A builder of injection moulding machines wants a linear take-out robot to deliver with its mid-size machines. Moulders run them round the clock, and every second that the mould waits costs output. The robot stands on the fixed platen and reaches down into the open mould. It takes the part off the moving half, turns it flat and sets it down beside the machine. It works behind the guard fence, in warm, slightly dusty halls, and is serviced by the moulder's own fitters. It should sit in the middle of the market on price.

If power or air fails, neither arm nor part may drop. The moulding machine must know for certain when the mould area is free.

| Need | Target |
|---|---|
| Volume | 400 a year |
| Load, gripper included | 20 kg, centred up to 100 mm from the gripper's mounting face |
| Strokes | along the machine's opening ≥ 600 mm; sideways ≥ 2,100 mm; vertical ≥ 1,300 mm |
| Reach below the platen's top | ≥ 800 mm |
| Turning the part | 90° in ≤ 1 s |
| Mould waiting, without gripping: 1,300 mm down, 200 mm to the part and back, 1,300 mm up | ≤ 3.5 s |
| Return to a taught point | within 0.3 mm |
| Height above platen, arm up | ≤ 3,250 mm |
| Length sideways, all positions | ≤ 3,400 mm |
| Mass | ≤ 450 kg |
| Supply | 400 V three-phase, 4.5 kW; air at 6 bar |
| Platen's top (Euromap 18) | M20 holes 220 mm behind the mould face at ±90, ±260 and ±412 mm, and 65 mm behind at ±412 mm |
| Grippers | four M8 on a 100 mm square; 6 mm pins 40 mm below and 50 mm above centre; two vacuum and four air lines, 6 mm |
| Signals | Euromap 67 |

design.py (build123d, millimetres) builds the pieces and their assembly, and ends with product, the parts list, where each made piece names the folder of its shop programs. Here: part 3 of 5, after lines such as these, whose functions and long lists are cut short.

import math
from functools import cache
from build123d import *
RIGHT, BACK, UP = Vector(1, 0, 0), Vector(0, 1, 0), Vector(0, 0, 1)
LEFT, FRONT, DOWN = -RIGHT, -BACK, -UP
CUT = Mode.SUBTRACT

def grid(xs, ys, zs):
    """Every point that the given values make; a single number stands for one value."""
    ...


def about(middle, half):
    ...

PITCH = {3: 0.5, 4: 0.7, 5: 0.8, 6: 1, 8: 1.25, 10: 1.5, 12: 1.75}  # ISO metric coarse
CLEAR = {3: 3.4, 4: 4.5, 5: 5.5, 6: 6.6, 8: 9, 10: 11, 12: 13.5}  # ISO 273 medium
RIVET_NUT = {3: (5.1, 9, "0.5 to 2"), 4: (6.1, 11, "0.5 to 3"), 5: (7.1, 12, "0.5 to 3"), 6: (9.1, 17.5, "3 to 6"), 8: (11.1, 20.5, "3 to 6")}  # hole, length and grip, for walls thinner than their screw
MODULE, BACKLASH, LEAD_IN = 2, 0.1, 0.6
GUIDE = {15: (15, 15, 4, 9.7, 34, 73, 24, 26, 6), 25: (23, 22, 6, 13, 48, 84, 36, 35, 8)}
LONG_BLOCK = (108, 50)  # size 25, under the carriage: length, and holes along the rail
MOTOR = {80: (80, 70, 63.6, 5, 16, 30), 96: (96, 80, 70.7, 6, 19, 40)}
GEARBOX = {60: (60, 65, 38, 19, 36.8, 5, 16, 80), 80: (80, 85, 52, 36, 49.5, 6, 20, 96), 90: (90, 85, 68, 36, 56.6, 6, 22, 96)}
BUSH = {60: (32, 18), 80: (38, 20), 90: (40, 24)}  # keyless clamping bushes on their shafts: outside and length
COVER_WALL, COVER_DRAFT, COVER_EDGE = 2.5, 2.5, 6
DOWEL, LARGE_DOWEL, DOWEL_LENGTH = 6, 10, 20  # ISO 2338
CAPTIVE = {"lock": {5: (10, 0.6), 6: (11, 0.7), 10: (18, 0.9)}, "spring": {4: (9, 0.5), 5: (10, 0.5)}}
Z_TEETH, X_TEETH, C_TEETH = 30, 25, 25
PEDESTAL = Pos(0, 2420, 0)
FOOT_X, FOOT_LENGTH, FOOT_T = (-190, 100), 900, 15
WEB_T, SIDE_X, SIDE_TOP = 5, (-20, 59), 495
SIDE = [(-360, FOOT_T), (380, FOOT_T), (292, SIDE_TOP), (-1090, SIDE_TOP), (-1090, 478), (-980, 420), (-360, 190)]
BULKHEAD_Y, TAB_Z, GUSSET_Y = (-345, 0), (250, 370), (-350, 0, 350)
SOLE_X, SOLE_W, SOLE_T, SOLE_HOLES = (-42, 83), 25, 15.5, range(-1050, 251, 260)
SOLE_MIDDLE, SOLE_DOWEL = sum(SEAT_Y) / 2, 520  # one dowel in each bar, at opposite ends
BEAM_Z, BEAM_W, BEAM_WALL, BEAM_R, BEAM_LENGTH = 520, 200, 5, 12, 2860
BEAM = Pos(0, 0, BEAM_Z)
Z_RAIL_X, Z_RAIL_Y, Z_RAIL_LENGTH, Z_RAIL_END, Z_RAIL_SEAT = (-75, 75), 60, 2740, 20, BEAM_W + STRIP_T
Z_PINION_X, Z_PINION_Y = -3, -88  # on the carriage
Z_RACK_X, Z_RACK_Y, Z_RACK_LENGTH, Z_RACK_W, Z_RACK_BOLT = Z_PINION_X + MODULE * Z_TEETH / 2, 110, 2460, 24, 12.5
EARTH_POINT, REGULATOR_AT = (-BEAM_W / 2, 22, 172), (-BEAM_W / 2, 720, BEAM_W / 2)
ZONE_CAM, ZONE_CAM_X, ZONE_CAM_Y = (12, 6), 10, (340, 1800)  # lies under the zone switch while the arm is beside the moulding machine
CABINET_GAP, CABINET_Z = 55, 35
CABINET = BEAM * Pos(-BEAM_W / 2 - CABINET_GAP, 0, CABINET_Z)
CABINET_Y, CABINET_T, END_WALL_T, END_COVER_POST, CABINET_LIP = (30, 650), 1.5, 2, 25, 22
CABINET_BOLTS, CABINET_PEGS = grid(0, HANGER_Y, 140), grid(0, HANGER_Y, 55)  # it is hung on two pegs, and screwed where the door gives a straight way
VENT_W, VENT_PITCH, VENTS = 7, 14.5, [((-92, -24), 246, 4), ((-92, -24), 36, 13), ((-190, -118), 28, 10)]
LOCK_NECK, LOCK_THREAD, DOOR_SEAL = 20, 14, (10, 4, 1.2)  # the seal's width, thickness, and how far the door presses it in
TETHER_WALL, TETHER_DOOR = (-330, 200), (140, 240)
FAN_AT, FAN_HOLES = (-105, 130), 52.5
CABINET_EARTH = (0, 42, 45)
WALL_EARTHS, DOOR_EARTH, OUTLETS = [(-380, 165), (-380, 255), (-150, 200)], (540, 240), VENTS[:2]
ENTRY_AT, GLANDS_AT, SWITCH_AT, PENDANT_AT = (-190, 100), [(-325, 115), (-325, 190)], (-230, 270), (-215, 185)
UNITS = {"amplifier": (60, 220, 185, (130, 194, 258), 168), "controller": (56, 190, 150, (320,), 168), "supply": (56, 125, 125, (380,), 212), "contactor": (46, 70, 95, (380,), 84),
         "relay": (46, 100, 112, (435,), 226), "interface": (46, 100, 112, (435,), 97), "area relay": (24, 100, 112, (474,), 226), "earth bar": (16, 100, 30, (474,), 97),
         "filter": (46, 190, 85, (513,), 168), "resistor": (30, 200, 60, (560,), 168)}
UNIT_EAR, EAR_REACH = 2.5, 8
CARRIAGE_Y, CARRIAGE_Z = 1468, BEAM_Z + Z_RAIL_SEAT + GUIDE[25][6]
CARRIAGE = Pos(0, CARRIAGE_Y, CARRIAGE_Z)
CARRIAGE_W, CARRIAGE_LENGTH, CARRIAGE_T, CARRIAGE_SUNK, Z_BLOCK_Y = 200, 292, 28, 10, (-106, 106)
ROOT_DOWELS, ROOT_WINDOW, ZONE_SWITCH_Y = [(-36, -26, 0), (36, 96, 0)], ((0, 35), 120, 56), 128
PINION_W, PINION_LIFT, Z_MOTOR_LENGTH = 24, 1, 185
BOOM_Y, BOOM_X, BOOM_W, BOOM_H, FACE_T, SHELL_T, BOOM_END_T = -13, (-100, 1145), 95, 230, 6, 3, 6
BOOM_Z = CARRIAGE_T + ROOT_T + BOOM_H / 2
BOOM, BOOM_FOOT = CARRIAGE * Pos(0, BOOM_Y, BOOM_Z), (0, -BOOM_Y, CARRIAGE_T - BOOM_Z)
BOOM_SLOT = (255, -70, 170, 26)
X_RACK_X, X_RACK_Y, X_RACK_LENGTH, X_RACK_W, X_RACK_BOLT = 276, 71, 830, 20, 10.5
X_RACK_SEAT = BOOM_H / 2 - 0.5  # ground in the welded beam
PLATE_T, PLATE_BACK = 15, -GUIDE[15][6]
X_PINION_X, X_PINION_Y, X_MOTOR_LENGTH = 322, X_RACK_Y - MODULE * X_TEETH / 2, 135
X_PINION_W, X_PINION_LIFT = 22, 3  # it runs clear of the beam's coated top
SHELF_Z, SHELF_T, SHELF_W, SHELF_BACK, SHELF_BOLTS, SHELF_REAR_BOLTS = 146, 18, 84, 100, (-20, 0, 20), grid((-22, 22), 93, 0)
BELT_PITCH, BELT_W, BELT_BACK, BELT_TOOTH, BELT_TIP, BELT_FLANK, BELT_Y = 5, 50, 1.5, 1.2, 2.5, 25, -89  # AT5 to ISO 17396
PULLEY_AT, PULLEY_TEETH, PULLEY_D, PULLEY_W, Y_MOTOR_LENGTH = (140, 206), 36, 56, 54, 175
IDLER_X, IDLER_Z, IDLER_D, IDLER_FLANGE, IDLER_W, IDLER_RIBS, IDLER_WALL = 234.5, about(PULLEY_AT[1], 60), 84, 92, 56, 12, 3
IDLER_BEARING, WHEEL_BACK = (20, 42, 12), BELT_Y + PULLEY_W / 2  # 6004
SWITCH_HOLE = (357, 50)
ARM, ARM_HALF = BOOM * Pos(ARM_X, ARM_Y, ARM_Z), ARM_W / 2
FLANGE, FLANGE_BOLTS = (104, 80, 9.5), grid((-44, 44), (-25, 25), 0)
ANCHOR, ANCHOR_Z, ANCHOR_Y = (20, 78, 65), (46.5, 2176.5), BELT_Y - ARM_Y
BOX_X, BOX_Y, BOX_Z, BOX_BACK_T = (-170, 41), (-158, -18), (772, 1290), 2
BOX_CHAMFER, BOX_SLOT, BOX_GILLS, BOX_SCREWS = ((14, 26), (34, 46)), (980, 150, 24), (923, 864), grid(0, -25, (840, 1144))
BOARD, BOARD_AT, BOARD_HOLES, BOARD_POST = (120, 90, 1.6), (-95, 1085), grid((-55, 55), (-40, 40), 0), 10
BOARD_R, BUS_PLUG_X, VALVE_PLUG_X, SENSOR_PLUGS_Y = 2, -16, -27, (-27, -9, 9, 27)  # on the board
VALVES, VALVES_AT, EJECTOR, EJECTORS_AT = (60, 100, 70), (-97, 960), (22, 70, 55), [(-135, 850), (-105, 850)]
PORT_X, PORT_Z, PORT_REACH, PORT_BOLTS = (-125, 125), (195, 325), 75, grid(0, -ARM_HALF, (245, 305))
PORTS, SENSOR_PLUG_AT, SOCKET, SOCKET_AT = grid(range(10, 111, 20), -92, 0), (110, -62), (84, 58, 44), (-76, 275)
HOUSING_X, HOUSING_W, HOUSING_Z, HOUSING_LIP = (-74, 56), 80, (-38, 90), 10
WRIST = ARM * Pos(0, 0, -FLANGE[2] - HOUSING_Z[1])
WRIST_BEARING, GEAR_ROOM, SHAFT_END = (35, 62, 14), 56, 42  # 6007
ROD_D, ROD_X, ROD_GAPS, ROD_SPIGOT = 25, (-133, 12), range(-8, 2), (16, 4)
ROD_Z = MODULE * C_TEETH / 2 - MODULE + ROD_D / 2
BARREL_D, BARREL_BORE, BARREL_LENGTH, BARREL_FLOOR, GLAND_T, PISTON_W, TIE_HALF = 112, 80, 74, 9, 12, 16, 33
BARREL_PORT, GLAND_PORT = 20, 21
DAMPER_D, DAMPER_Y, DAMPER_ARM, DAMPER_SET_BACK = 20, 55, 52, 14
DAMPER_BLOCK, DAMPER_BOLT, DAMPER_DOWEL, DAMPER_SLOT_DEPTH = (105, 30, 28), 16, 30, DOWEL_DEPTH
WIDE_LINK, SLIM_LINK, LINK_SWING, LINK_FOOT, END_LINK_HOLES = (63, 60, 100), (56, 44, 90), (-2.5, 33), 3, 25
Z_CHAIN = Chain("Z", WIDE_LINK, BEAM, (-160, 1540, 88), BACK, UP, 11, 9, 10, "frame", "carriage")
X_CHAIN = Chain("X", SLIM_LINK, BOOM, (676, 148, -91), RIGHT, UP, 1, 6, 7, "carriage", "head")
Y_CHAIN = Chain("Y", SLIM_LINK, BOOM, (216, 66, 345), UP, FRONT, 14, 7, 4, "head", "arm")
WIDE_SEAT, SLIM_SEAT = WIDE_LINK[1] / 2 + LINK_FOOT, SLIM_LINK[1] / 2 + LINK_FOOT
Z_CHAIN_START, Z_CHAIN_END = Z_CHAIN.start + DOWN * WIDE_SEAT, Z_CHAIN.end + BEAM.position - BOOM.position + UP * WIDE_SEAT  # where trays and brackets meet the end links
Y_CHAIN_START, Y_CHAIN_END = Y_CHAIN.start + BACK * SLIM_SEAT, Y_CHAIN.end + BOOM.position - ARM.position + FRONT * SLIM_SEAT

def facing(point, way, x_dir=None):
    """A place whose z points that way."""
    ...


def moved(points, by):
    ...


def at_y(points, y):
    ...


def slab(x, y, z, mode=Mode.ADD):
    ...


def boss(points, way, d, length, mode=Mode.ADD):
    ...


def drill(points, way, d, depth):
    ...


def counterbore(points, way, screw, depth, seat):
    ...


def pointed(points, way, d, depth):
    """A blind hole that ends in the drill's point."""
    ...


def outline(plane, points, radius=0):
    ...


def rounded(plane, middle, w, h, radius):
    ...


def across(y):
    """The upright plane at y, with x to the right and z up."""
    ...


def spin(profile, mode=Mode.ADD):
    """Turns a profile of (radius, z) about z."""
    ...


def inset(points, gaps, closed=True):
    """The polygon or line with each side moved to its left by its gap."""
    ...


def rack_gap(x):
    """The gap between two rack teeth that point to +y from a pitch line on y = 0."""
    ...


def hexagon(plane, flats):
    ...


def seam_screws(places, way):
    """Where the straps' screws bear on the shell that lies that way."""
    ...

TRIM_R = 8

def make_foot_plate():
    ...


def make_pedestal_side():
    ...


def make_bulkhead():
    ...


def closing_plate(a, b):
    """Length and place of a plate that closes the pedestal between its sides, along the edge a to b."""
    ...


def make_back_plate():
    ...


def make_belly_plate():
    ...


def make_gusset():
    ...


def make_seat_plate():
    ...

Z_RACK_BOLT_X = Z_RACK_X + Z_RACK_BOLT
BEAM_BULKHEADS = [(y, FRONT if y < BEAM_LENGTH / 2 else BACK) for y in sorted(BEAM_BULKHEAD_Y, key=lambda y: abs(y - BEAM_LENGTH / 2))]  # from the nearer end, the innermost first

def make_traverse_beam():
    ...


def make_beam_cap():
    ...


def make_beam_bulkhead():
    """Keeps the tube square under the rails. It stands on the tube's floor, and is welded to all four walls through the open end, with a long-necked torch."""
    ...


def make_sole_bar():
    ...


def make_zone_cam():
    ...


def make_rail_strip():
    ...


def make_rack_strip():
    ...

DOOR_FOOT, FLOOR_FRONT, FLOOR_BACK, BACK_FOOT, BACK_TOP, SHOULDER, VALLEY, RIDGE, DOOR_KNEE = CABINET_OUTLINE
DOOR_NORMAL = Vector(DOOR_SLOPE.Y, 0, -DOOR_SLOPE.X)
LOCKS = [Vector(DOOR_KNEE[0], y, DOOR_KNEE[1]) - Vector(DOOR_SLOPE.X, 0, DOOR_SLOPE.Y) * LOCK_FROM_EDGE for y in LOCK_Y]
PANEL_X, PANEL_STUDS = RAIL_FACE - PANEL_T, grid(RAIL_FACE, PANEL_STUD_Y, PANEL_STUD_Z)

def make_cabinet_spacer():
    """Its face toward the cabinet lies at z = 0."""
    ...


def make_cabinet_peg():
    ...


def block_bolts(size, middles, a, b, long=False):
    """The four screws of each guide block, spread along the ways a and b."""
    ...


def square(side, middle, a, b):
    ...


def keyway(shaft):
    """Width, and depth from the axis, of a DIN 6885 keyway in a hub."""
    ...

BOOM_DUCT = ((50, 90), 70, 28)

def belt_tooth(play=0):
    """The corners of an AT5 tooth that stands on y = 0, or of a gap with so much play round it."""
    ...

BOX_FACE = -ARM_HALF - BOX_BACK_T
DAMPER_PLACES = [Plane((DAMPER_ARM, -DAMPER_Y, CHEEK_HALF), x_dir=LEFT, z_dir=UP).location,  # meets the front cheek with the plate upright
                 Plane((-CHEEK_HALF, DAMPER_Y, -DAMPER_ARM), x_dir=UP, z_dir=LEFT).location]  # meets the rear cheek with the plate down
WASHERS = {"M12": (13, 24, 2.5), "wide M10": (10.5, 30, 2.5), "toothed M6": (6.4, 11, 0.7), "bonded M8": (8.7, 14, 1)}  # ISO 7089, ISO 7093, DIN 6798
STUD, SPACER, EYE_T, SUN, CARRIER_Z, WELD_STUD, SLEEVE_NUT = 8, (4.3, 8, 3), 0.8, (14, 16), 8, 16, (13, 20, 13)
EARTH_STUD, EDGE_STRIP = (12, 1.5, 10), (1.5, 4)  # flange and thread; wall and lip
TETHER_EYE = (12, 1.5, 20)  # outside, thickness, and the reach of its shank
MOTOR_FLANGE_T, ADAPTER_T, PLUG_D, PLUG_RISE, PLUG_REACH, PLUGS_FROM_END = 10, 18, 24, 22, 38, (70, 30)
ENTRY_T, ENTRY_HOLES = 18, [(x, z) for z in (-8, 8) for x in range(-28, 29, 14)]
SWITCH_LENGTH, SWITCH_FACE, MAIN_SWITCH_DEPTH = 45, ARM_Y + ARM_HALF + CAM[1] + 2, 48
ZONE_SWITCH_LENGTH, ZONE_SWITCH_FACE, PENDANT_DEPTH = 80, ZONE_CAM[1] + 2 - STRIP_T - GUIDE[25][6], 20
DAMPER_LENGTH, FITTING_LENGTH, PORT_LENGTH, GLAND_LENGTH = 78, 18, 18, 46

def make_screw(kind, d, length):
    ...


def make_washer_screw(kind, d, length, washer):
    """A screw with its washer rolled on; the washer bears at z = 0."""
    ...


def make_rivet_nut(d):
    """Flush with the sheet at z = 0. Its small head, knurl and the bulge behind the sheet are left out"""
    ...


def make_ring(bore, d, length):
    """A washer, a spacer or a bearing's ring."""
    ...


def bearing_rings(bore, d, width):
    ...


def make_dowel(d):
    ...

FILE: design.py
def make_edge_strip(w, h, t):
    """Rubber channel round an opening in a sheet that lies from z = 0 to t.."""
    wall, lip = EDGE_STRIP
    with BuildPart() as part:
        extrude(rounded(Plane.XY, (0, 0), w, h, TRIM_R), t)
        for z in (-wall, t):
            extrude(rounded(Plane.XY.offset(z), (0, 0), w + 2 * lip, h + 2 * lip, TRIM_R + lip), wall)
        extrude(rounded(Plane.XY.offset(-wall), (0, 0), w - 2 * wall, h - 2 * wall, TRIM_R - wall), t + 2 * wall, mode=CUT)
    return part.part


def make_hose_tie():
    """A cable tie on its adhesive base, drawn round hoses and leads.."""
    loop = [(-32.5, -13), (-20, -25.5), (20, -25.5), (32.5, -13), (32.5, -3), (-32.5, -3)]
    with BuildPart() as part:
        slab(about(0, 12.5), (-3.5, 0), about(0, 12.5))
        extrude(outline(Plane.XY, loop, 3), 2.4, both=True)
        extrude(outline(Plane.XY, inset(loop, 1.2), 1.8), 2.4, both=True, mode=CUT)
    return part.part


@cache
def make_earth_eye():
    with BuildPart() as part:
        add(make_ring(6.4, 11, EYE_T))
        slab((4, 12), about(0, 2.5), (0, EYE_T))
        boss([(10, 0, 2.8)], RIGHT, 5.6, 10)
    return part.part


@cache
def make_tether_eye():
    """Swaged onto the door's wire rope.."""
    d, t, reach = TETHER_EYE
    with BuildPart() as part:
        add(make_ring(6.4, d, t))
        slab((4, reach - 8), about(0, 2), (0, t))
        boss([(reach - 10, 0, t + 1)], RIGHT, 4, 10)
    return part.part


def rail_section(size, play=0):
    w, h = GUIDE[size][:2]
    half = [(w / 2, 0), (w / 2, 0.3 * h), (0.37 * w, 0.42 * h), (0.37 * w, 0.6 * h), (w / 2, 0.72 * h), (w / 2, 0.9 * h), (0.4 * w, h)]
    return outline(across(0), inset(half + [(-x, z) for x, z in half[::-1]], -play))


def make_rail(size, length, holes):
    _, h, screw, seat = GUIDE[size][:4]
    with BuildPart() as part:
        extrude(rail_section(size), length, dir=BACK)
        counterbore(grid(0, holes, h), DOWN, screw, h, h - seat)
    return part.part


def guide_threads(size, long=False):
    return block_bolts(size, [(0, 0, GUIDE[size][6])], RIGHT, BACK, long), DOWN, GUIDE[size][2], GUIDE[size][8]


@cache
def make_guide_block(size, long=False):
    """A ball block with its end caps, wipers and grease nipple; it shares the rail's origin."""
    _, h, _, _, w, length, top, _, _ = GUIDE[size]
    length = LONG_BLOCK[0] if long else length
    with BuildPart() as part:
        slab(about(0, w / 2), about(0, 0.35 * length), (h / 4, top))
        slab(about(0, w / 2 - 0.5), about(0, length / 2), (h / 4, top - 0.8))
        boss([(0, length / 2, (h + top) / 2)], BACK, size / 4, 5)
        extrude(rail_section(size, 0.04), length, both=True, mode=CUT)
        points, way, d, depth = guide_threads(size, long)
        drill(points, way, d, depth)
    return part.part


def make_pinned_block():
    """A demoulding block. It is reamed for its pin together with the head plate, once its screws are tight."""
    with BuildPart() as part:
        add(make_guide_block(15))
        pointed([(0, 0, GUIDE[15][6])], DOWN, DOWEL, DOWEL_LENGTH - PLATE_T + 1)
    return part.part


def make_rack(length, w, bolt, holes, screw):
    """Runs along x with its pitch line on y = 0, and begins with half a gap."""
    pitch = math.pi * MODULE
    teeth = [p for k in range(int(length / pitch)) for p in rack_gap(k * pitch)][2:]
    with BuildPart() as part:
        extrude(outline(Plane.XY, [(0, MODULE - w), (0, teeth[0][1]), *teeth, (length, MODULE), (length, MODULE - w)][::-1]), w, dir=UP)
        counterbore(grid(holes, -bolt, w), DOWN, screw, w, screw + 1)
    return part.part


def make_buffer(d, length, stud):
    with BuildPart() as part:
        spin([(0, -1.6 * stud), (stud / 2, -1.6 * stud), (stud / 2, 0), (d / 2, 0), (d / 2, 0.15 * length), (0.3 * d, 0.92 * length), (0.2 * d, length), (0, length)])
    return part.part


def motor_bolts(size, z):
    return square(MOTOR[size][2], (0, 0, z), RIGHT, BACK)


def plug_mouths(size, length, elbow):
    """Where the power and the feedback cable enter a motor: straight out along x, or through elbows along y."""
    return [(size / 2 + PLUG_RISE, PLUG_REACH, length - z) if elbow else (size / 2 + PLUG_REACH, 0, length - z) for z in PLUGS_FROM_END]


def make_motor_case(size, length, elbow):
    """Its flange lies at z = 0, the shaft points down.."""
    _, pilot, holes, screw, shaft, _ = MOTOR[size]
    with BuildPart() as part:
        extrude(rounded(Plane.XY, (0, 0), size, size, 8), length)
        for p in square(holes + 20 - screw, (0, 0, 0), RIGHT, BACK):
            extrude(rounded(Plane.XY.offset(MOTOR_FLANGE_T), (p.X, p.Y), 20 + screw, 20 + screw, screw), length, mode=CUT)
        boss([(0, 0, 0)], DOWN, pilot, 3)
        drill(motor_bolts(size, 0), UP, CLEAR[screw], MOTOR_FLANGE_T)
        for x, y, z in plug_mouths(size, length, elbow):
            slab((0, size / 2 + 4), about(0, 13), about(z, 13))
            boss([(0, 0, z)], RIGHT, PLUG_D - 2 * elbow, x)
            if elbow:
                boss([(x, y, z)], FRONT, PLUG_D, y + PLUG_D / 2 + 1)
        drill([(0, 0, -3)], UP, shaft + 0.1, length - 20)
        drill([(0, 0, 20)], UP, size / 2 + 1, length / 2)
    return part.part


def make_motor_rotor(size, case):
    (shaft, length), (width, reach) = MOTOR[size][4:], keyway(MOTOR[size][4])
    with BuildPart() as part:
        boss([(0, 0, -length)], UP, shaft, length + case - 25)
        boss([(0, 0, 20.05)], UP, size / 2, case / 2 - 0.1)
        slab((0, reach - 0.2), about(0, width / 2), (2 - length, -7))
    return part.part


def gearbox_threads(size):
    _, length, _, _, holes, screw, _, motor = GEARBOX[size]
    return [(square(holes, (0, 0, 0), RIGHT, BACK), UP, screw, 14), (motor_bolts(motor, length), DOWN, MOTOR[motor][3], ADAPTER_T)]


def gearbox_middle(size):
    """Where input and output meet."""
    return GEARBOX[size][1] - MOTOR[GEARBOX[size][7]][5] - 4


@cache
def make_gearbox_case(size):
    """Its mounting face lies at z = 0, the output points down.."""
    _, length, nose, nose_length, _, _, shaft, motor = GEARBOX[size]
    with BuildPart() as part:
        spin([(0, -nose_length), (nose / 2 - 1, -nose_length), (nose / 2 - 0.02, 1 - nose_length), (nose / 2 - 0.02, 0), (size / 2, 0), (size / 2, length), (0, length)])
        extrude(rounded(Plane.XY.offset(length), (0, 0), motor, motor, 8), -ADAPTER_T)
        drill([(0, 0, length)], DOWN, MOTOR[motor][1], 3.5)
        drill([(0, 0, CARRIER_Z - 0.1)], UP, size / 2 + 0.1, gearbox_middle(size) - CARRIER_Z - 0.3)
        drill([(0, 0, gearbox_middle(size))], UP, size / 2 + 0.1, length - gearbox_middle(size) - 5.9)
        drill([(0, 0, -nose_length)], UP, shaft + 5.1, length + nose_length)
        for points, way, d, depth in gearbox_threads(size):
            drill(points, way, d, depth)
    return part.part


@cache
def make_gearbox_input(size):
    """The keyed hub that takes the motor's shaft."""
    z0, z1, shaft = gearbox_middle(size) + 0.1, GEARBOX[size][1] - 6, MOTOR[GEARBOX[size][7]][4]
    with BuildPart() as part:
        boss([(0, 0, z0)], UP, size / 2, z1 - z0)
        boss([(0, 0, z0)], DOWN, SUN[0], SUN[1])
        drill([(0, 0, z0 + 2)], UP, shaft, z1 - z0)
        slab((0, keyway(shaft)[1]), about(0, keyway(shaft)[0] / 2), (z0 + 2, z1), CUT)
    return part.part


def make_gearbox_output(size, shoulder, length):
    """Plain, for a clamping bush."""
    r, top, end = GEARBOX[size][6] / 2, gearbox_middle(size) - 0.5, -shoulder - length
    with BuildPart() as part:
        spin([(0, end), (r - 0.5, end), (r, end + 0.5), (r, -shoulder), (r + 2.5, -shoulder), (r + 2.5, CARRIER_Z), (size / 4, CARRIER_Z), (size / 4, top), (0, top)])
        drill([(0, 0, gearbox_middle(size))], DOWN, SUN[0] + 0.2, SUN[1])
        drill([(0, 0, end)], UP, 4, 8)
    return part.part


def make_clamping_bush(gearbox):
    shaft, (d, length) = GEARBOX[gearbox][6], BUSH[gearbox]
    with BuildPart() as part:
        add(make_ring(shaft, d, length))
        with Locations((0, 0, length)), PolarLocations((shaft + d) / 4, 6):
            add(make_screw("Cap", 4, 16))
        with Locations(Rot(0, 0, 30)):
            Box(d, 1, 3 * length, align=(Align.MIN, Align.CENTER, Align.CENTER), mode=CUT)
    return part.part

def make_belt_run():
    """The length that lies along the arm, drawn straight past the idlers"""
    z0, z1, face = ANCHOR_Z[0] - ANCHOR[2] / 2, ANCHOR_Z[1] + ANCHOR[2] / 2, -ARM_HALF - ANCHOR[0]
    teeth = [(face + h, z0 + BELT_PITCH * (k + 0.5) + s) for k in range(int((z1 - z0) / BELT_PITCH)) for s, h in belt_tooth()]
    with BuildPart() as part:
        extrude(outline(across(ANCHOR_Y), [(face - BELT_BACK, z0), (face, z0), *teeth, (face, z1), (face - BELT_BACK, z1)]), BELT_W / 2, both=True)
    return part.part


def make_belt_loop():
    """The omega round idlers and pulley, about the pulley's middle. No teeth are drawn on the pulley"""
    idler, pulley, rim = Vector(IDLER_X - PULLEY_AT[0], IDLER_Z[1] - PULLEY_AT[1]), PULLEY_D / 2, IDLER_D / 2
    leave = math.degrees(math.atan2(idler.Y, idler.X) + math.acos((pulley + BELT_BACK + rim) / idler.length))
    with BuildPart() as part:
        with BuildSketch(across(0)):
            with BuildLine():
                sides = []
                for t in (0, BELT_BACK):
                    wrap = CenterArc((0, 0), pulley + t, leave, 180 - leave)
                    turn = CenterArc(idler, rim + BELT_BACK - t, leave + 180, 165 - leave)
                    sides.append((wrap @ 1, Line(wrap @ 0, turn @ 0), turn @ 1))
                Line(sides[0][0], sides[1][0])
                Line(sides[0][2], sides[1][2])
            make_face()
            straight = [Pos(sides[0][1].position_at(s, PositionMode.LENGTH)) * Rot(0, 0, leave + 90) for s in range(18, int(sides[0][1].length), BELT_PITCH)]
            with Locations(*straight, *(Pos(idler) * Rot(0, 0, leave + 90 + a) * Pos(0, rim + BELT_BACK - 0.05) for a in range(2, int(160 - leave), 7))):
                Polygon(*belt_tooth()[::-1], align=None)
            mirror(about=Plane.XZ)
        extrude(amount=BELT_W / 2, both=True)
    return part.part


def end_link_threads(link):
    return grid(link[0] / 2, -link[1] / 2 - LINK_FOOT, about(0, END_LINK_HOLES)), BACK, 6, 8 + LINK_FOOT


@cache
def make_chain_link(link, end=False):
    """Pins at x = 0, eyes one pitch on, the inside of the bend toward +y. An end link stands on a foot with two threaded inserts."""
    pitch, half, side = link[0], link[1] / 2, link[2] / 2
    relief, disc = 0.8 + half * math.tan(math.radians(LINK_SWING[1] / 2)), half - 2
    web = [(0.8, -half), (pitch - 0.8, -half), (pitch - 0.8, 0), (pitch - relief, half), (relief, half), (0.8, 0)]
    with BuildPart() as part:
        extrude(outline(Plane.XY.offset(side), web), -8)
        for x, z, way in ((0, side - 8, UP), (pitch, side, DOWN)):
            drill([Vector(x, 0, z) + way * 3.9], way, 2 * disc + 0.8, 8)
            boss([(x, 0, z)], way, 2 * disc, 3.9)
        boss([(0, 0, side - 8)], UP, half, 8)
        drill([(pitch, 0, side)], DOWN, half + 0.2, 8)
        mirror(about=Plane.XY)
        for y in ((half - 5, half), (-half - LINK_FOOT * end, 5 + 3 * end - half)):
            slab(about(pitch / 2, 9), y, about(0, side - 8))
        if end:
            points, way, d, depth = end_link_threads(link)
            drill(points, way, d, depth)
    return part.part


@cache
def make_unit(w, h, depth):
    """A cased unit with two ears, standing on z = 0."""
    with BuildPart() as part:
        extrude(rounded(Plane.XY, (0, 0), w, h, 3), depth)
        extrude(rounded(Plane.XY, (0, 0), 14, h + 2 * EAR_REACH + 12, 3), UNIT_EAR)
        drill(grid(0, about(0, h / 2 + EAR_REACH), 0), UP, CLEAR[4], UNIT_EAR)
        for y in about(0, h / 4):
            slab(about(0, w / 2 - 4), about(y, h / 4 - 6), (depth - 2, depth), CUT)
    return part.part


FAN_THREADS = grid(about(0, FAN_HOLES), about(0, FAN_HOLES), 0), UP, 4, 12


def make_fan():
    """120 mm frame fan with four threaded inserts.."""
    with BuildPart() as part:
        extrude(rounded(Plane.XY, (0, 0), 120, 120, 6), 25)
        drill([(0, 0, 0)], UP, 114, 25)
        boss([(0, 0, 0)], UP, 42, 25)
        with Locations((0, 0, 12.5)), PolarLocations(38, 7), Locations(Rot(35, 0, 0)):
            Box(40, 26, 1.5)
        drill(*FAN_THREADS)
    return part.part


def make_fan_filter():
    """A frame that shares the fan's screws.."""
    with BuildPart() as part:
        extrude(rounded(Plane.XY, (0, 0), 124, 124, 8), UNIT_EAR)
        boss([(0, 0, 0)], UP, 120, 12)
        drill([(0, 0, 0)], UP, 112, 12)
        drill(FAN_THREADS[0], UP, CLEAR[4], UNIT_EAR)
        boss([(0, 0, 3)], UP, 112, 8)  # the mat
    return part.part


def make_outlet_filter():
    """Covers the outlets, under the entry cover.."""
    (x0, x1), levels = OUTLETS[0][0], [z + k * VENT_PITCH for _, z, count in OUTLETS for k in range(count)]
    with BuildPart() as part:
        extrude(rounded(across(0), ((x0 + x1) / 2, (min(levels) + max(levels)) / 2), x1 - x0 + 12, max(levels) - min(levels) + VENT_W + 12, 4), 8, dir=BACK)
    return part.part


def make_pendant_socket():
    with BuildPart() as part:
        spin([(0, -PENDANT_DEPTH), (12.5, -PENDANT_DEPTH), (12.5, 0), (16, 0), (16, 4), (13, 4), (13, 24), (10.5, 24), (10.5, 12), (0, 12)])
    return part.part


def make_conduit_gland():
    with BuildPart() as part:
        spin([(15, -12), (20, -12), (20, 0), (23, 0), (23, GLAND_LENGTH - 2), (21, GLAND_LENGTH), (18.2, GLAND_LENGTH), (18.2, 10), (15, 10)])
        extrude(hexagon(Plane.XY, 48), 8)
        drill([(0, 0, 0)], UP, 30, 10)
    return part.part


def make_switch_block():
    with BuildPart() as part:
        extrude(rounded(Plane.XY, (0, 0), 48, 56, 4), -MAIN_SWITCH_DEPTH)
        boss([(0, 0, 0)], UP, 22, 12)
    return part.part


def make_switch_handle():
    with BuildPart() as part:
        spin([(11, 0), (27, 0), (27, 30), (24, 33), (0, 33), (0, 12), (11, 12)])
        extrude(rounded(Plane.XY.offset(33), (0, 0), 10, 46, 5), 16)
    return part.part


def make_cable_entry():
    """A split frame with ten grommets, one of them blind."""
    with BuildPart() as part:
        extrude(rounded(Plane.XY, (0, 0), 100, 46, 5), ENTRY_T)
        drill(grid(about(0, 43), 0, 0), UP, CLEAR[5], ENTRY_T)
        drill([(x, y, 0) for x, y in ENTRY_HOLES], UP, 10.5, ENTRY_T)
    return part.part


def make_door_latch():
    """Its thread passes through a nut on the door. Undone, it stays in the door and pulls out as a knob."""
    end = -LOCK_NECK - LOCK_THREAD
    with BuildPart() as part:
        spin([(0, end), (4, end), (4, -LOCK_NECK), (3.1, -LOCK_NECK), (3.1, 0), (14, 0), (14, 2), (11.5, 5), (8, 5), (8, 1.5), (0, 1.5)])
        slab(about(0, 4), about(0, 4), (1.5, 5))  # 8 mm square key
    return part.part


def make_air_regulator():
    """Filter and regulator on their wall bracket, bowl down, with the elbow and coupling plug for the shop's air.."""
    with BuildPart() as part:
        extrude(rounded(Plane.XY, (0, 0), 164, 20, 4), UNIT_EAR)
        slab(about(0, 20), about(0, 20), (0, 46))
        for way, d in ((RIGHT, 30), (LEFT, 36)):
            boss([(0, 0, 26)], way, d, 62)
        boss([(0, 0, 46)], UP, 34, 8)
        boss([(0, -20, 26)], FRONT, 18, 20)
        for d, length in ((14, 24), (11, 44)):
            boss([(0, -31, 26)], LEFT, d, length)
        drill([(-44, -31, 26)], RIGHT, 7.2, 44)
        drill(grid(about(0, 72), 0, 0), UP, CLEAR[6], UNIT_EAR)
    return part.part


def make_proximity_switch(length, nut):
    """Its active face lies at z = 0."""
    with BuildPart() as part:
        boss([(0, 0, 0)], UP, 12, length)
        extrude(hexagon(Plane.XY.offset(nut), 17), -4)
    return part.part


def make_tool_socket():
    w, h, depth = SOCKET
    with BuildPart() as part:
        extrude(rounded(Plane.XY, (0, 0), w, h + 24, 4), UNIT_EAR)
        extrude(rounded(Plane.XY, (0, 0), w, h - 2, 4), depth - 12)
        extrude(rounded(Plane.XY.offset(depth - 12), (0, 0), w - 14, h - 16, 10), 12, taper=12)
        drill(grid(about(0, w / 2 - 6), about(0, h / 2 + 6), 0), UP, CLEAR[4], UNIT_EAR)
    return part.part


def make_push_fitting(thread, stem, flats, length, tube):
    """A push-in fitting, its collar up and its thread down."""
    with BuildPart() as part:
        spin([(0, -stem), (thread / 2, -stem), (thread / 2, 0), (flats / 2 - 0.5, 0), (flats / 2 - 0.5, length - 5), (tube / 2 + 1, length - 5), (tube / 2 + 1, length - 2), (flats / 2 - 0.5, length - 2),
              (flats / 2 - 0.5, length), (0, length)])
        extrude(hexagon(Plane.XY, flats), 5)
        drill([(0, 0, length)], DOWN, tube, 12)
        drill([(0, 0, length)], DOWN, min(tube, thread / 2), length + stem)
    return part.part


def make_sensor_plug():
    with BuildPart() as part:
        spin([(0, -PORT_LENGTH), (6, -PORT_LENGTH), (6, 0), (7.4, 0), (7.4, 16), (5, 16), (5, 8), (0, 8)])
        extrude(hexagon(Plane.XY, 16), 4)
    return part.part


def make_damper():
    """Drawn pushed home, its stop collar and switch at z = 0."""
    with BuildPart() as part:
        spin([(0, 0), (7, 0), (7, 6), (DAMPER_D / 2, 7), (DAMPER_D / 2, DAMPER_LENGTH), (0, DAMPER_LENGTH)])
        extrude(hexagon(Plane.XY.offset(DAMPER_SET_BACK + DAMPER_BLOCK[2]), 24), 6)
    return part.part


def make_bore_cap():
    """Its gripping ribs are drawn as one land"""
    with BuildPart() as part:
        spin([(1, -3), (ROD_D / 2 - 0.4, -3), (ROD_D / 2 + 0.04, -2.5), (ROD_D / 2 + 0.04, 0), (ROD_D / 2 + 2, 0), (ROD_D / 2 + 2, 1.5), (1, 1.5)])
    return part.part


# ---- Cables and hoses: diameter, colour and lane across the traverse chain

POWER, FEEDBACK, BUS, LEAD, AIR, HOSE, CONDUIT = (10, "orange plastic"), (7, "green plastic"), (7, "black plastic"), (4, "yellow plastic"), (8, "blue plastic"), (6, "blue plastic"), (34, "black plastic")
EARTH, MAINS, TETHER = (5, "#6fbf2a plastic"), (8, "black plastic"), (2, "steel")
LANES = {"Z power": -37, "Z feedback": -28, "zone": -22, "Y feedback": -16, "Y power": -6, "X power": 5, "X feedback": 15, "bus": 23, "switch": 30, "air": 37}
GROMMETS = ["Z feedback", "zone", "Y feedback", "X feedback", "bus", "Z power", "Y power", "X power", "switch"]
LANE_SHIFT, BEND_RADIUS, DOOR_EARTH_LOOP = 12, 3.1, 180
COIL, COIL_HALF = Pos(-175, 675, 928) * Rot(0, 21, 0) * Rot(-19, 0, 0), (320, 185)


def route(body, frame, kind, *corners):
    """Way points of a lead that follows the corners, bent as tightly as it may be."""
    points = [frame.position + Vector(corner) for corner in corners]
    ways = [(b - a).normalized() for a, b in zip(points, points[1:])]
    marks = [(points[0], ways[0])]
    for p, a, b in zip(points[1:], ways, ways[1:]):
        run = max(BEND_RADIUS * kind[0] * math.tan(math.radians(a.get_angle(b) / 2)), 4)
        marks += [(p - a * run, a), (p + b * run, b)]
    marks.append((points[-1], ways[-1]))
    return [[body, list(p), list(way)] for k, (p, way) in enumerate(marks) if k == 0 or (p - marks[k - 1][0]).length > 1]


def through_chain(chain, lane):
    marks = []
    for body, place in zip([chain.on, *chain.bodies, chain.to], chain.places):
        marks.append([body, list((place * Pos(chain.link[0] / 2, 0, lane)).position), list(Plane(place).x_dir)])
    return marks


def cable(kind, *legs):
    return {"d": kind[0], "finish": kind[1], "through": [mark for leg in legs for mark in leg]}


def terminal(unit, z, copy=0, aside=0):
    return Vector(PANEL_X - UNITS[unit][2] + 2, UNITS[unit][3][copy] + aside, UNITS[unit][4] + z)


def cabinet_lead(kind, a, b, reach):
    return cable(kind, route("frame", CABINET, kind, a, (reach, a.Y, a.Z), (reach, b.Y, b.Z), b))


def to_carriage(name, kind, start):
    """From a terminal in the cabinet, through the entry frame and the tray, to the traverse chain's far end."""
    hole = GROMMETS.index(name)
    x, z, lane, tray = ENTRY_AT[0] + ENTRY_HOLES[hole][0], ENTRY_AT[1] - ENTRY_HOLES[hole][1], Z_CHAIN.start.X + LANES[name] - CABINET.position.X, Z_CHAIN.start.Z - CABINET_Z
    swing, out = -250 - 12 * (4 - hole % 5), 770 - 16 * (hole % 5)
    corners = [start, (swing, start.Y, start.Z), (swing, 490, z), (x, 590, z), (x, out, z), (lane, out + 190, z), (lane, out + 330, tray), (lane, 1400, tray)]
    return route("frame", CABINET, kind, *corners) + through_chain(Z_CHAIN, LANES[name])


def to_head(name, kind):
    """From the traverse chain into the boom's root, along its inside, out through the slot and round the demoulding chain."""
    lane = LANES[name]
    x, y, duct, tray = Z_CHAIN.end.X + lane, BOOM_DUCT[0][0] + LANE_SHIFT - lane, BOOM_DUCT[0][1], X_CHAIN.start.Z
    slot, sill, behind, level = BOOM_SLOT[0] - 50 + 0.41 * lane, BOOM_SLOT[1], X_CHAIN.start.Y + LANE_SHIFT - lane, Z_CHAIN_END.Z - WIDE_SEAT
    corners = [(x, 70, level), (x, 45, level), (x, -45, duct - 72), (x, -45, duct), (x, y, duct), (-60, y, duct), (130, y, sill), (slot, y, sill),
               (slot + 98, behind, sill), (440, behind, sill), (520, behind, tray), (560, behind, tray)]
    return route("carriage", BOOM, kind, *corners) + through_chain(X_CHAIN, lane - LANE_SHIFT)


def on_head(name, kind, x, z, *corners):
    y = X_CHAIN.end.Y + LANE_SHIFT - LANES[name]
    return route("head", BOOM, kind, (272, y, X_CHAIN.end.Z), (x, y, z), *corners)


def to_arm(name, kind, lane):
    x = Y_CHAIN.start.X + lane
    return on_head(name, kind, x, 150, (x, Y_CHAIN.start.Y, 156), (x, Y_CHAIN.start.Y, 260)) + through_chain(Y_CHAIN, lane)


def motor_cables():
    for plug, (kind, word, z) in enumerate(((POWER, "power", -60), (FEEDBACK, "feedback", 40))):
        for copy, axis in enumerate("XYZ"):
            name, (motor, mouths) = f"{axis} {word}", MOTOR_PLUGS[axis]
            mouth = (motor * Pos(mouths[plug])).position - BOOM.position
            legs = [to_carriage(name, kind, terminal("amplifier", z - 14 * copy, copy))]
            if axis == "Z":
                x, level = Z_CHAIN.end.X + LANES[name], Z_CHAIN_END.Z - WIDE_SEAT
                legs.append(route("carriage", BOOM, kind, (x, 70, level), (x, 45, level), (x, mouth.Y, mouth.Z), mouth))
            else:
                x = 236 + 10 * plug
                legs += [to_head(name, kind), on_head(name, kind, x, X_CHAIN.end.Z, (x, mouth.Y, mouth.Z), mouth)]
            yield cable(kind, *legs)


def feed_cables():
    """Bus, air, and the two switches that watch the mould's area."""
    down, board = Y_CHAIN_END + BACK * SLIM_SEAT + DOWN * 40, BOX_FACE - BOARD_POST - BOARD[2] - 5
    x, air = BOARD_AT[0] + BUS_PLUG_X, down.X + 21
    yield cable(BUS, to_carriage("bus", BUS, terminal("controller", 60)), to_head("bus", BUS), to_arm("bus", BUS, 6),
                route("arm", ARM, BUS, (x, down.Y, down.Z), (x, down.Y, 1165), (x, board, 1142), (x, board, BOARD_AT[1] + BOARD[1] / 2)))
    lane, outlet = Z_CHAIN.start.X + LANES["air"], Vector(REGULATOR_AT) + (-25, 20, 0)
    yield cable(AIR, route("frame", BEAM, AIR, outlet, outlet + BACK * 120, (lane, 1000, Z_CHAIN.start.Z), (lane, 1400, Z_CHAIN.start.Z)), through_chain(Z_CHAIN, LANES["air"]), to_head("air", AIR),
                to_arm("air", AIR, 21), route("arm", ARM, AIR, (air, down.Y, down.Z), (air, down.Y, 1165), (air, -90, 1120), (air, -90, VALVES_AT[1] + VALVES[0] / 2)))
    (x, z), back = SWITCH_HOLE, PLATE_BACK + 11
    yield cable(LEAD, to_carriage("switch", LEAD, terminal("area relay", -25)), to_head("switch", LEAD),
                on_head("switch", LEAD, 254, 150, (254, -19.5, 150), (254, -19.5, 80), (254, back, z), (x, back, z), (x, SWITCH_FACE + SWITCH_LENGTH, z)))
    x, level, over = Z_CHAIN.end.X + LANES["zone"], Z_CHAIN_END.Z - WIDE_SEAT, BOOM_H / 2 + 20
    top = Vector(ZONE_CAM_X, ZONE_SWITCH_Y - BOOM_Y, ZONE_SWITCH_FACE + ZONE_SWITCH_LENGTH - BOOM_Z)
    yield cable(LEAD, to_carriage("zone", LEAD, terminal("area relay", -12)), route("carriage", BOOM, LEAD, (x, 70, level), (x, 0, level), (x, 0, over), (top.X, top.Y, over), top))


def arm_leads():
    """From the valves and the node board down under the hose cover, to the ports, the socket and the wrist."""
    valves, board, shelf, wrist = VALVES_AT[1] - VALVES[0] / 2, BOX_FACE - BOARD_POST - BOARD[2] - 5, PORT_Z[0] + PORT_LENGTH, WRIST.position - ARM.position
    sources = [[(x, BOX_FACE - EJECTOR[2] + 2, z - 16 + 10 * k), (x, -118, z - 16 + 10 * k), (-28 + 8 * k, -118, z - 16 + 10 * k)] for k, (x, z) in enumerate(EJECTORS_AT)]
    sources += [[(-86 + 7 * k, -70, valves), (-86 + 7 * k, -70, 880 + 4 * k)] for k in range(6)]
    ends = [[(x, y, 250), (x, y, shelf)] for x, y, _ in PORTS]
    for k, (place, reach) in enumerate(zip(FITTINGS, (-16, -24))):
        mouth, way = place.position + Plane(place).z_dir * (FITTING_LENGTH - 12) + wrist, Plane(place).z_dir
        ends.insert(0, [(reach, -66, 220), (reach, -66, 150), mouth + way * 50 + UP * 90, mouth + way * 50, mouth])
    for k, (source, end) in enumerate(zip(sources, ends[2:4] + ends[:2] + ends[4:])):
        kind, x = (4, HOSE[1]) if k in (2, 3) else HOSE, -28 + 8 * k
        yield cable(kind, route("arm", ARM, kind, *source, (x, -45, 800), (x, -45, 345), *end))
    for x, z in EJECTORS_AT:
        yield cable(HOSE, route("arm", ARM, HOSE, (x, -72, valves), (x, -72, z + EJECTOR[1] / 2)))
    edge = BOARD_AT[0] + BOARD[0] / 2
    dampers = [(place * Pos(0, 0, DAMPER_LENGTH)).position + wrist for place in DAMPER_PLACES]
    ends = [[(SOCKET_AT[0], -55, 335), (SOCKET_AT[0], -55, SOCKET_AT[1] + SOCKET[1] / 2 - 1)],
            [(-8, -70, 220), (-8, -70, 150), dampers[0] + UP * 50, dampers[0]],
            [(0, -70, 220), (0, -70, 130), (-130, -70, 0), dampers[1] + (-30, -125, 0), dampers[1] + LEFT * 30, dampers[1]],
            [(*SENSOR_PLUG_AT, 260), (*SENSOR_PLUG_AT, shelf)]]
    for k, end in enumerate(ends):
        x, z = -18 + 9 * k, BOARD_AT[1] + SENSOR_PLUGS_Y[k]
        yield cable(LEAD, route("arm", ARM, LEAD, (edge, board, z), (x, board, z), (x, -57, 1000), (x, -57, 335), *end))
    plug, low = BOARD_AT[0] + VALVE_PLUG_X, BOARD_AT[1] - BOARD[1] / 2
    yield cable(LEAD, route("arm", ARM, LEAD, (plug, board, low), (plug, board, VALVES_AT[1] + VALVES[0] / 2)))
    for (x, z), pins in zip(EJECTORS_AT, about(plug, 8)):
        yield cable(LEAD, route("arm", ARM, LEAD, (pins, board, low), (pins, board, low - 28), (x, -116, low - 28), (x, -116, z + 22), (x, BOX_FACE - EJECTOR[2] + 2, z + 22)))


def conduits():
    """Mains and the moulding machine's signals, coiled on the cabinet for transport."""
    bights = [[((-65, 170, 15), (-1, 0.6, 0.4)), ((-195, 95, 150), (0.2, -1, 0.6)), ((-110, 40, 290), (1, 0.3, 0.9))],
              [((-25, 130, 40), (-0.5, 0.8, 1)), ((-65, 125, 185), (-0.1, -0.9, 1))]]
    for k, (x, z) in enumerate(GLANDS_AT):
        start = CABINET.position + (x, CABINET_Y[1] + END_WALL_T + 12, z)
        marks = [(start, BACK), (start + BACK * (GLAND_LENGTH - 12), BACK), *((start + p, way) for p, way in bights[k])]
        for step in range(7 + 5 * k):
            a, lift = math.radians(225 + 45 * step), 26 - CONDUIT[0] * k * (1 + step / 8)
            marks.append(((COIL * Pos(COIL_HALF[0] * math.cos(a), COIL_HALF[1] * math.sin(a), lift)).position, Plane(COIL).from_local_coords((-COIL_HALF[0] * math.sin(a), COIL_HALF[1] * math.cos(a), 0)) - COIL.position))
        yield cable(CONDUIT, [["frame", list(p), list(Vector(way).normalized())] for p, way in marks])


def from_wall(kind, at, inside, end):
    """From a gland or socket in the entry wall to a terminal."""
    return cable(kind, route("frame", CABINET, kind, (at[0], CABINET_Y[1] - inside, at[1]), (at[0], end.Y, end.Z), end))


def cabinet_wiring():
    wall, back = CABINET_Y[1], CABINET_Y[1] - MAIN_SWITCH_DEPTH
    (x1, z1), (xs, zs), filter_in = GLANDS_AT[1], SWITCH_AT, terminal("filter", 70)
    yield cable(MAINS, route("frame", CABINET, MAINS, (x1, wall + 12, z1), (x1, 530, z1), (xs - 12, 530, zs), (xs - 12, back, zs)))
    yield cable(MAINS, route("frame", CABINET, MAINS, (xs + 12, back, zs), (xs + 12, filter_in.Y, zs), (-150, filter_in.Y, filter_in.Z), filter_in))
    yield from_wall((12, MAINS[1]), GLANDS_AT[0], -12, terminal("interface", 18))
    yield from_wall(BUS, PENDANT_AT, PENDANT_DEPTH, terminal("relay", -40, aside=10))
    yield cabinet_lead(MAINS, terminal("filter", -20), terminal("contactor", 20), -165)
    yield cabinet_lead(MAINS, terminal("filter", 50), terminal("supply", 45), -175)
    for copy in range(3):
        yield cabinet_lead(MAINS, terminal("contactor", -20, aside=10 * copy - 10), terminal("amplifier", 90 - 12 * copy, copy), -228 - 9 * copy)
        yield cabinet_lead(LEAD, terminal("controller", 20 + 8 * copy), terminal("amplifier", 56 - 5 * copy, copy, 14), -215)
        yield cabinet_lead(LEAD, terminal("relay", -35 + 9 * copy, aside=-10), terminal("amplifier", -10 - 5 * copy, copy, -16), -221)
    for copy in range(2):
        yield cabinet_lead(MAINS, terminal("amplifier", -36 - 10 * copy, copy, 14), terminal("amplifier", -36 - 10 * copy, copy + 1, 14), -227)
    yield cabinet_lead(MAINS, terminal("amplifier", -25, 2), terminal("resistor", -35), -224)
    for k, (a, b) in enumerate((("relay", "controller"), ("interface", "controller"), ("supply", "controller"), ("supply", "relay"), ("supply", "area relay"), ("supply", "interface"),
                                ("relay", "interface"), ("area relay", "interface"), ("relay", "contactor"))):
        yield cabinet_lead(LEAD, terminal(a, 8 + 4 * k, aside=5), terminal(b, 8 + 2 * k, aside=-5), -180 - 2 * k)
    start, fan = terminal("supply", -45), (FAN_AT[0] - 60, CABINET_Y[0] + 12, FAN_AT[1])
    yield cable(LEAD, route("frame", CABINET, LEAD, start, (-205, start.Y, start.Z), (-205, *fan[1:]), fan))


def earth_wires():
    """Beam to cabinet, mains to cabinet, cabinet to door and to the earth bar, and from there to each 400 V unit. The door's tether is shorter than its earth wire."""
    beam, back, mains, wall, inner, door = ((frame * seat * Pos(20, 0, EARTH_STACK[1] + 2.8)).position for frame, seat in zip((BEAM, *[CABINET] * 5), EARTH_SEATS))
    gland, bar = CABINET.position + (GLANDS_AT[1][0] - 8, CABINET_Y[1] + 12, GLANDS_AT[1][1]), CABINET.position + terminal("earth bar", 40)
    for corners in ([beam, beam + DOWN * 30, (beam.X - 24, beam.Y - 30, back.Z - 45), back + DOWN * 45, back],
                    [gland, gland + FRONT * 70, (mains.X, gland.Y - 70, mains.Z - 36), mains + DOWN * 36, mains],
                    [wall, wall + DOWN * 24, (wall.X, door.Y - DOOR_EARTH_LOOP, wall.Z - 24), door + DOWN * 60 + FRONT * DOOR_EARTH_LOOP, door + DOWN * 60, door],
                    [inner, (inner.X, inner.Y, bar.Z), (inner.X, bar.Y, bar.Z), bar]):
        yield cable(EARTH, route("frame", Pos(), EARTH, *corners))
    for k, (unit, copy, z) in enumerate((*(("amplifier", n, -98) for n in range(3)), ("supply", 0, -54), ("filter", 0, -80), ("resistor", 0, -85))):
        yield cabinet_lead(EARTH, terminal("earth bar", -40 + 13 * k), terminal(unit, z, copy), -216 if k < 3 else -156)
    a, b = ((seat * Pos(TETHER_EYE[2], 0, TETHER_EYE[1] + 1)).position for seat in TETHER_STUDS)
    yield cable(TETHER, route("frame", CABINET, TETHER, a, a + DOWN * 20, (a.X - 30, 100, a.Z - 30), (b.X + 20, b.Y, b.Z - 45), b + DOWN * 20, b))


# ---- Assembly

COUNT, BODIES, ORDER, PIECES, CRIMPED, PRESSED = {}, {"frame": []}, [], {}, [], []


def coming(way, travel):
    return {"path": way} if isinstance(way, list) else {"from": list(way or UP), "travel": travel}


class Stage:
    """Notes which body each copy belongs to and the way it comes from. A named stage is built on the bench first."""

    def __init__(self, body, frame, name=None, way=None, travel=None, within=None):
        self.body, self.frame, self.name, self.arrival = body, frame, name, coming(way, travel)
        self.steps, self.parent = [] if name else ORDER, within.steps if within else ORDER

    def put(self, name, piece, places, way=None, travel=100, body=None):
        """Without a way, the copies go in with those before them. A list of ways is a path, a word says how they are laid in place."""
        if self.name and not self.steps:
            self.parent += [{"group": self.name, "steps": self.steps}, {"put": [f"@{self.name}"], **self.arrival}]
        places = [p if isinstance(p, Location) else Pos(p) for p in (places if isinstance(places, list) else [places])]
        names = [f"{name}-{COUNT.get(name, 0) + k + 1}" for k in range(len(places))]
        COUNT[name] = COUNT.get(name, 0) + len(places)
        for k, copy in enumerate(names):
            BODIES.setdefault(body[k] if isinstance(body, list) else body or self.body, []).append(copy)
        if way is None:
            self.steps[-1]["put"] += names
        elif isinstance(way, str):
            self.steps += [{"put": [copy], "in_place": way} for copy in names]
        else:
            self.steps.append({"put": names, **coming(way, travel)})
        return [self.frame * place * piece for place in places]

    def screw(self, kind, d, length, heads, way, body=None):
        """Screws that bear at the given points and come from that way."""
        name = f"{kind} screw M{d}x{length}"
        PIECES[name] = {"bought": f"{dict(Cap='ISO4762', Button='ISO7380', Countersunk='ISO10642', Hex='ISO4017')[kind]} M{d}x{length}"}
        return self.put(name, make_screw(kind, d, length), stand(heads, way), way, length + 20, body)

    def washer_screw(self, kind, d, length, washer, heads, way, path=None):
        """Screws whose captive washers bear at the given points."""
        name, style = f"{kind} screw M{d}x{length} with {washer} washer", {"lock": "serrated lock washer, DIN 6900-4", "spring": "curved spring washer, DIN 6900-2"}[washer]
        PIECES[name] = bought(f"{kind.lower()} head socket screw M{d} x {length} with captive {style}", "blackened steel", "steel", None, threads([(0, 0, 0)], DOWN, d, length - CAPTIVE[washer][d][1], True))
        return self.put(name, make_washer_screw(kind, d, length, washer), stand(heads, way), path or way, length + 20)

    def seam_screws(self, places, way):
        """The screws of seam straps, each square to its own wall."""
        return [screw for place in seam_screws(places, way) for screw in self.washer_screw("Button", 4, 8, "spring", [place.position], Plane(place).z_dir)]

    def rivet(self, d, sheets, points, way):
        """Blind rivet nuts, set into the coated sheet from that way."""
        name, (_, length, grip) = f"Rivet nut M{d}", RIVET_NUT[d]
        PIECES[name] = bought(f"blind rivet nut M{d} x {length}, grip {grip}, knurled, small head", "zinc steel", "steel", None, threads([(0, 0, 0)], DOWN, d, length))
        nuts = self.put(name, make_rivet_nut(d), stand(points, way), way, length + 20)
        CRIMPED.append((copies(name)[-len(nuts):], sheets))
        return nuts

    def dowel(self, d, hosts, points, way, body=None):
        """Dowels, pressed half their length into a face that looks that way."""
        name = {DOWEL: "Dowel", LARGE_DOWEL: "Large dowel"}[d]
        PIECES[name] = {"bought": f"ISO2338 {d}x{DOWEL_LENGTH}"}
        pins = self.put(name, make_dowel(d), stand(moved(points, way * -DOWEL_LENGTH / 2), way), way, 30, body)
        PRESSED.append((copies(name)[-len(pins):], hosts))
        return pins


def stand(points, way, x_dir=None):
    return [facing(p, way, x_dir) for p in points]


def on_studs(seats, layer):
    """Where the lock washer (0), the eye (1) or the nut (2) of earth studs lies."""
    return [seat * Pos(0, 0, EARTH_STACK[layer]) for seat in seats]


def on_tether(seat, layer):
    """Where the tether's eye (0), the lock washer (1) or the nut (2) lies on its stud."""
    return seat * Pos(0, 0, (0, TETHER_EYE[1], TETHER_EYE[1] + TOOTHED_T)[layer])


def on(place, points):
    return [(place * Pos(p)).position for p in points]


def copies(name, *numbers):
    return [f"{name}-{k}" for k in numbers or range(1, COUNT[name] + 1)]


def joined(kind, a, b):
    """Joins every copy of a list to the one piece, or the copies of two lists pair by pair."""
    a, b = (copies(x) if isinstance(x, str) else x for x in (a, b))
    return [[p, q, kind] for p, q in (zip(a, b) if len(a) == len(b) else ((p, q) for p in a for q in b))]


def threads(points, way, d, depth, male=False, pitch=None):
    return [{"male": male, "d": d, "pitch": pitch or PITCH[d], "from": list(p), "to": list(Vector(p) + way * depth)} for p in points]


def bought(name, finish, material, grams=None, *thread_lists):
    facts = {"bought": name, "finish": finish, "material": material, "grams": grams, "threads": [t for ts in thread_lists for t in ts]}
    return {key: value for key, value in facts.items() if value}


def hinge(name, parent, place, **more):
    return {"name": name, "type": "hinge", "on": parent, "moves": name, "at": list(place.position), "axis": list(Plane(place).z_dir), **more}


def chain_hinges(chain):
    return [hinge(body, parent, place, range=[s - chain.bend(k) for s in LINK_SWING], limp=True)
            for k, (body, parent, place) in enumerate(zip(chain.bodies, [chain.on, *chain.bodies], chain.places[1:]))]


def glide(start, end, seconds):
    steps = 2 * max(abs(b - a) for a, b in zip(start[:3], end))
    for k in range(1, steps + 1):
        pose = [round(2 * (a + (b - a) * k / steps)) / 2 for a, b in zip(start, end)]
        move = {"C piston": C_PITCH_R * pose[3] / PER_MM}
        for chain, rolled in zip(CHAINS, pose):
            move[chain.axis] = 2 * chain.link[0] * rolled
            move.update({body: chain.bend(n, rolled) - chain.bend(n) for n, body in enumerate(chain.bodies[1:-1], 1)})
        yield {"move": move, "seconds": round(seconds / steps, 3), "steady": True}


ORIGIN, CHAINS, PER_MM = Pos(), (Z_CHAIN, X_CHAIN, Y_CHAIN), 180 / math.pi
CYCLE = [((0, 0, 0, 0), 0), ((8, 3, 0, 0), 1.2), ((8, 3, -9, 0), 1), ((8, 5, -9, 0), 0.5), ((8, 3, -9, 0), 0.5), ((8, 3, 0, 0), 1), ((0, 3, 0, 90), 1.2), ((0, 3, -3, 90), 0.6), ((0, 0, 0, 0), 0.8)]

# The gearboxes' faces, and the pinions turned into mesh with their racks
Z_PITCH_R, X_PITCH_R, C_PITCH_R, Y_PITCH_R = MODULE * Z_TEETH / 2, MODULE * X_TEETH / 2, MODULE * C_TEETH / 2, PULLEY_TEETH * BELT_PITCH / (2 * math.pi)
Z_DRIVE, X_DRIVE = Pos(Z_PINION_X, Z_PINION_Y, CARRIAGE_T) * Rot(0, 0, 180), Pos(X_PINION_X, X_PINION_Y, SHELF_Z + SHELF_T) * Rot(0, 0, 90)
Y_DRIVE = facing((PULLEY_AT[0], PLATE_BACK, PULLEY_AT[1]), BACK, UP)
Z_MOTOR, X_MOTOR, Y_MOTOR = (drive * Pos(0, 0, GEARBOX[size][1]) for drive, size in ((Z_DRIVE, 80), (X_DRIVE, 60), (Y_DRIVE, 90)))
MOTOR_PLUGS = {"Z": (CARRIAGE * Z_MOTOR, plug_mouths(96, Z_MOTOR_LENGTH, False)), "X": (BOOM * X_MOTOR, plug_mouths(80, X_MOTOR_LENGTH, True)), "Y": (BOOM * Y_MOTOR, plug_mouths(96, Y_MOTOR_LENGTH, True))}
Z_SHOULDER = CARRIAGE_T + GUIDE[25][6] - PINION_LIFT - PINION_W
X_SHOULDER = SHELF_Z + SHELF_T - X_RACK_SEAT - X_PINION_LIFT - X_PINION_W
Z_OUTPUT = Z_DRIVE * Rot(0, 0, 180 - math.degrees((CARRIAGE_Y + Z_PINION_Y - Z_RACK_Y) / Z_PITCH_R))
X_OUTPUT = X_DRIVE * Rot(0, 0, -math.degrees((X_RACK_X + X_RACK_LENGTH - X_PINION_X) / X_PITCH_R))
Z_PINION, X_PINION = Z_OUTPUT * Pos(0, 0, -Z_SHOULDER - PINION_W), X_OUTPUT * Pos(0, 0, -X_SHOULDER - X_PINION_W)
PULLEY, IDLER_PLACES = facing((PULLEY_AT[0], WHEEL_BACK, PULLEY_AT[1]), FRONT), stand(grid(IDLER_X, WHEEL_BACK, IDLER_Z), FRONT)
IDLER_BODIES, IDLER_RINGS, WRIST_RINGS = ["lower idler", "upper idler"], bearing_rings(*IDLER_BEARING), bearing_rings(*WRIST_BEARING)
GLAND = facing((HOUSING_X[0], 0, ROD_Z), LEFT, FRONT)
BARREL, PISTON = GLAND * Pos(0, 0, GLAND_T), facing((ROD_X[0], 0, ROD_Z), LEFT)
FITTINGS = [GLAND * facing((BARREL_D / 2, 0, GLAND_T / 2), RIGHT), BARREL * Pos(BARREL_PORT, 0, BARREL_LENGTH)]
BEAM_STUD, BACK_STUD = [facing(EARTH_POINT, LEFT, DOWN)], [facing(CABINET_EARTH, RIGHT, DOWN)]
WALL_STUDS, DOOR_STUD = stand(at_y(WALL_EARTHS, CABINET_Y[1]), FRONT, DOWN), [facing((DOOR_FOOT[0] + CABINET_T, *DOOR_EARTH), RIGHT, DOWN)]

EARTH_SEATS, TOOTHED_T = BEAM_STUD + BACK_STUD + WALL_STUDS + DOOR_STUD, WASHERS["toothed M6"][2]
EARTH_STACK = (EARTH_STUD[1], EARTH_STUD[1] + TOOTHED_T, EARTH_STUD[1] + TOOTHED_T + EYE_T)
TETHER_STUDS = [facing(*at_y([TETHER_WALL], CABINET_Y[0]), BACK, DOWN), facing((DOOR_FOOT[0] + CABINET_T, *TETHER_DOOR), RIGHT, DOWN)]
LUGS, FLANGE_NUTS = moved(LOCKS, -DOOR_NORMAL * LOCK_NECK), moved(FLANGE_BOLTS, DOWN * (FLANGE[2] + HOUSING_LIP))
FAN_SIDE, ENTRY_SIDE = CABINET_Y[0] - END_WALL_T, CABINET_Y[1] + END_WALL_T
ON_PANEL = {name: stand(grid(PANEL_X, ys, z), LEFT) for name, (_, _, _, ys, z) in UNITS.items()}
THROUGH_DOOR = [[-172, 0, 0], [0, 0, 76], [-55, 0, 0], [0, 0, 26], [-250, 0, 0]]
OFF_STUD, OFF_PINS, OVER_SILL = [[0, -30, 0], [-200, 0, 0]], [list(DOOR_NORMAL * 2), [0, 0, 12], [-200, 0, 0]], [[-330, 0, 0], [0, 0, 20], [-120, 0, 0]]
OFF_TETHER = [[0, 30, 0], [-200, 0, 0]]
BOX_SIDES = [x + s * ((BOX_Y[1] - BOX_SCREWS[0][1] - CAPTIVE["spring"][4][0] / 2) * math.tan(math.radians(COVER_DRAFT))) for x, s in zip(BOX_X, (1, -1))]

if __name__ == "__main__":
    pedestal, traverse, cabinet_seat = Stage("frame", PEDESTAL), Stage("frame", BEAM), Stage("frame", CABINET)
    carriage, boom, head, arm = Stage("carriage", CARRIAGE), Stage("carriage", BOOM), Stage("head", BOOM), Stage("arm", ARM)
    beam_jig, boom_jig, arm_jig = Stage("frame", BEAM, "traverse beam", UP, 100), Stage("carriage", BOOM, "demoulding beam", UP, 300), Stage("arm", ARM, "arm", UP, 800)
    carriage_bench, head_bench = Stage("carriage", CARRIAGE, "carriage", UP, 100), Stage("head", BOOM, "head", [[0, 0, 3], [0, -450, 0]])
    wrist, cabinet, chains = Stage("arm", WRIST, "wrist", DOWN, 150), Stage("frame", CABINET, "cabinet", LEFT, 200), Stage("frame", ORIGIN)
    gland, piston = Stage("arm", WRIST * GLAND, "gland", LEFT, 100, wrist), Stage("piston", WRIST * PISTON, "piston", LEFT, 100, wrist)
    entry_wall, door = Stage("frame", CABINET, "entry wall", BACK, 100, cabinet), Stage("frame", CABINET, "door", OFF_PINS)
    fan_wall, panel = Stage("frame", CABINET, "fan wall", FRONT, 100, cabinet), Stage("frame", CABINET, "panel", THROUGH_DOOR, within=cabinet)
    assembly = Compound(children=[
        *pedestal.put("Foot plate", make_foot_plate(), ORIGIN, UP),  # Foot plate
        *pedestal.put("Pedestal side", make_pedestal_side(), (SIDE_X[0], 0, 0), UP),  # Pedestal side
        *pedestal.put("Bulkhead", make_bulkhead(), grid(SIDE_X[0] + WEB_T, BULKHEAD_Y, 0), RIGHT, 150),  # Bulkhead
        *pedestal.put("Back plate", make_back_plate(), closing_plate(*SIDE[1:3])[1], RIGHT, 150),  # Back plate
        *pedestal.put("Belly plate", make_belly_plate(), closing_plate(*SIDE[5:7])[1], RIGHT, 150),  # Belly plate
        *pedestal.put("Pedestal side", make_pedestal_side(), (SIDE_X[1], 0, 0), RIGHT),  # Pedestal side
        *pedestal.put("Gusset", make_gusset(), grid(SIDE_X[0], GUSSET_Y, FOOT_T), LEFT, 200),  # Gusset
        *pedestal.put("Seat plate", make_seat_plate(), (0, 0, SIDE_TOP), UP),  # Seat plate
        *beam_jig.put("Traverse beam", make_traverse_beam(), ORIGIN, UP),  # Traverse beam
        *[copy for y, way in BEAM_BULKHEADS for copy in beam_jig.put("Beam bulkhead", make_beam_bulkhead(), (0, y, BEAM_WALL), way, BEAM_LENGTH / 2)],  # Beam bulkhead
        *beam_jig.put("Beam cap", make_beam_cap(), (0, 2, 0), FRONT),  # Beam cap
        *beam_jig.put("Beam cap", make_beam_cap(), (0, BEAM_LENGTH - WEB_T - 2, 0), BACK),  # Beam cap
        *beam_jig.put("Sole bar", make_sole_bar(), [facing((x, PEDESTAL.position.Y + SOLE_MIDDLE, -SOLE_T), UP, way) for x, way in zip(SOLE_X, (RIGHT, LEFT))], DOWN),  # Sole bar
        *beam_jig.put("Rail strip", make_rail_strip(), grid(Z_RAIL_X, Z_RAIL_Y, BEAM_W), UP),  # Rail strip
        *beam_jig.put("Rack strip", make_rack_strip(), (Z_RACK_BOLT_X, Z_RACK_Y, BEAM_W), UP),  # Rack strip
        *beam_jig.put("Zone cam", make_zone_cam(), (ZONE_CAM_X, 0, BEAM_W), UP),  # Zone cam
        *beam_jig.put("Cabinet spacer", make_cabinet_spacer(), stand(moved(CABINET_BOLTS, CABINET.position - BEAM.position), RIGHT), LEFT),  # Cabinet spacer
        *beam_jig.put("Cabinet peg", make_cabinet_peg(), stand(moved(CABINET_PEGS, CABINET.position - BEAM.position), RIGHT), LEFT),  # Cabinet peg
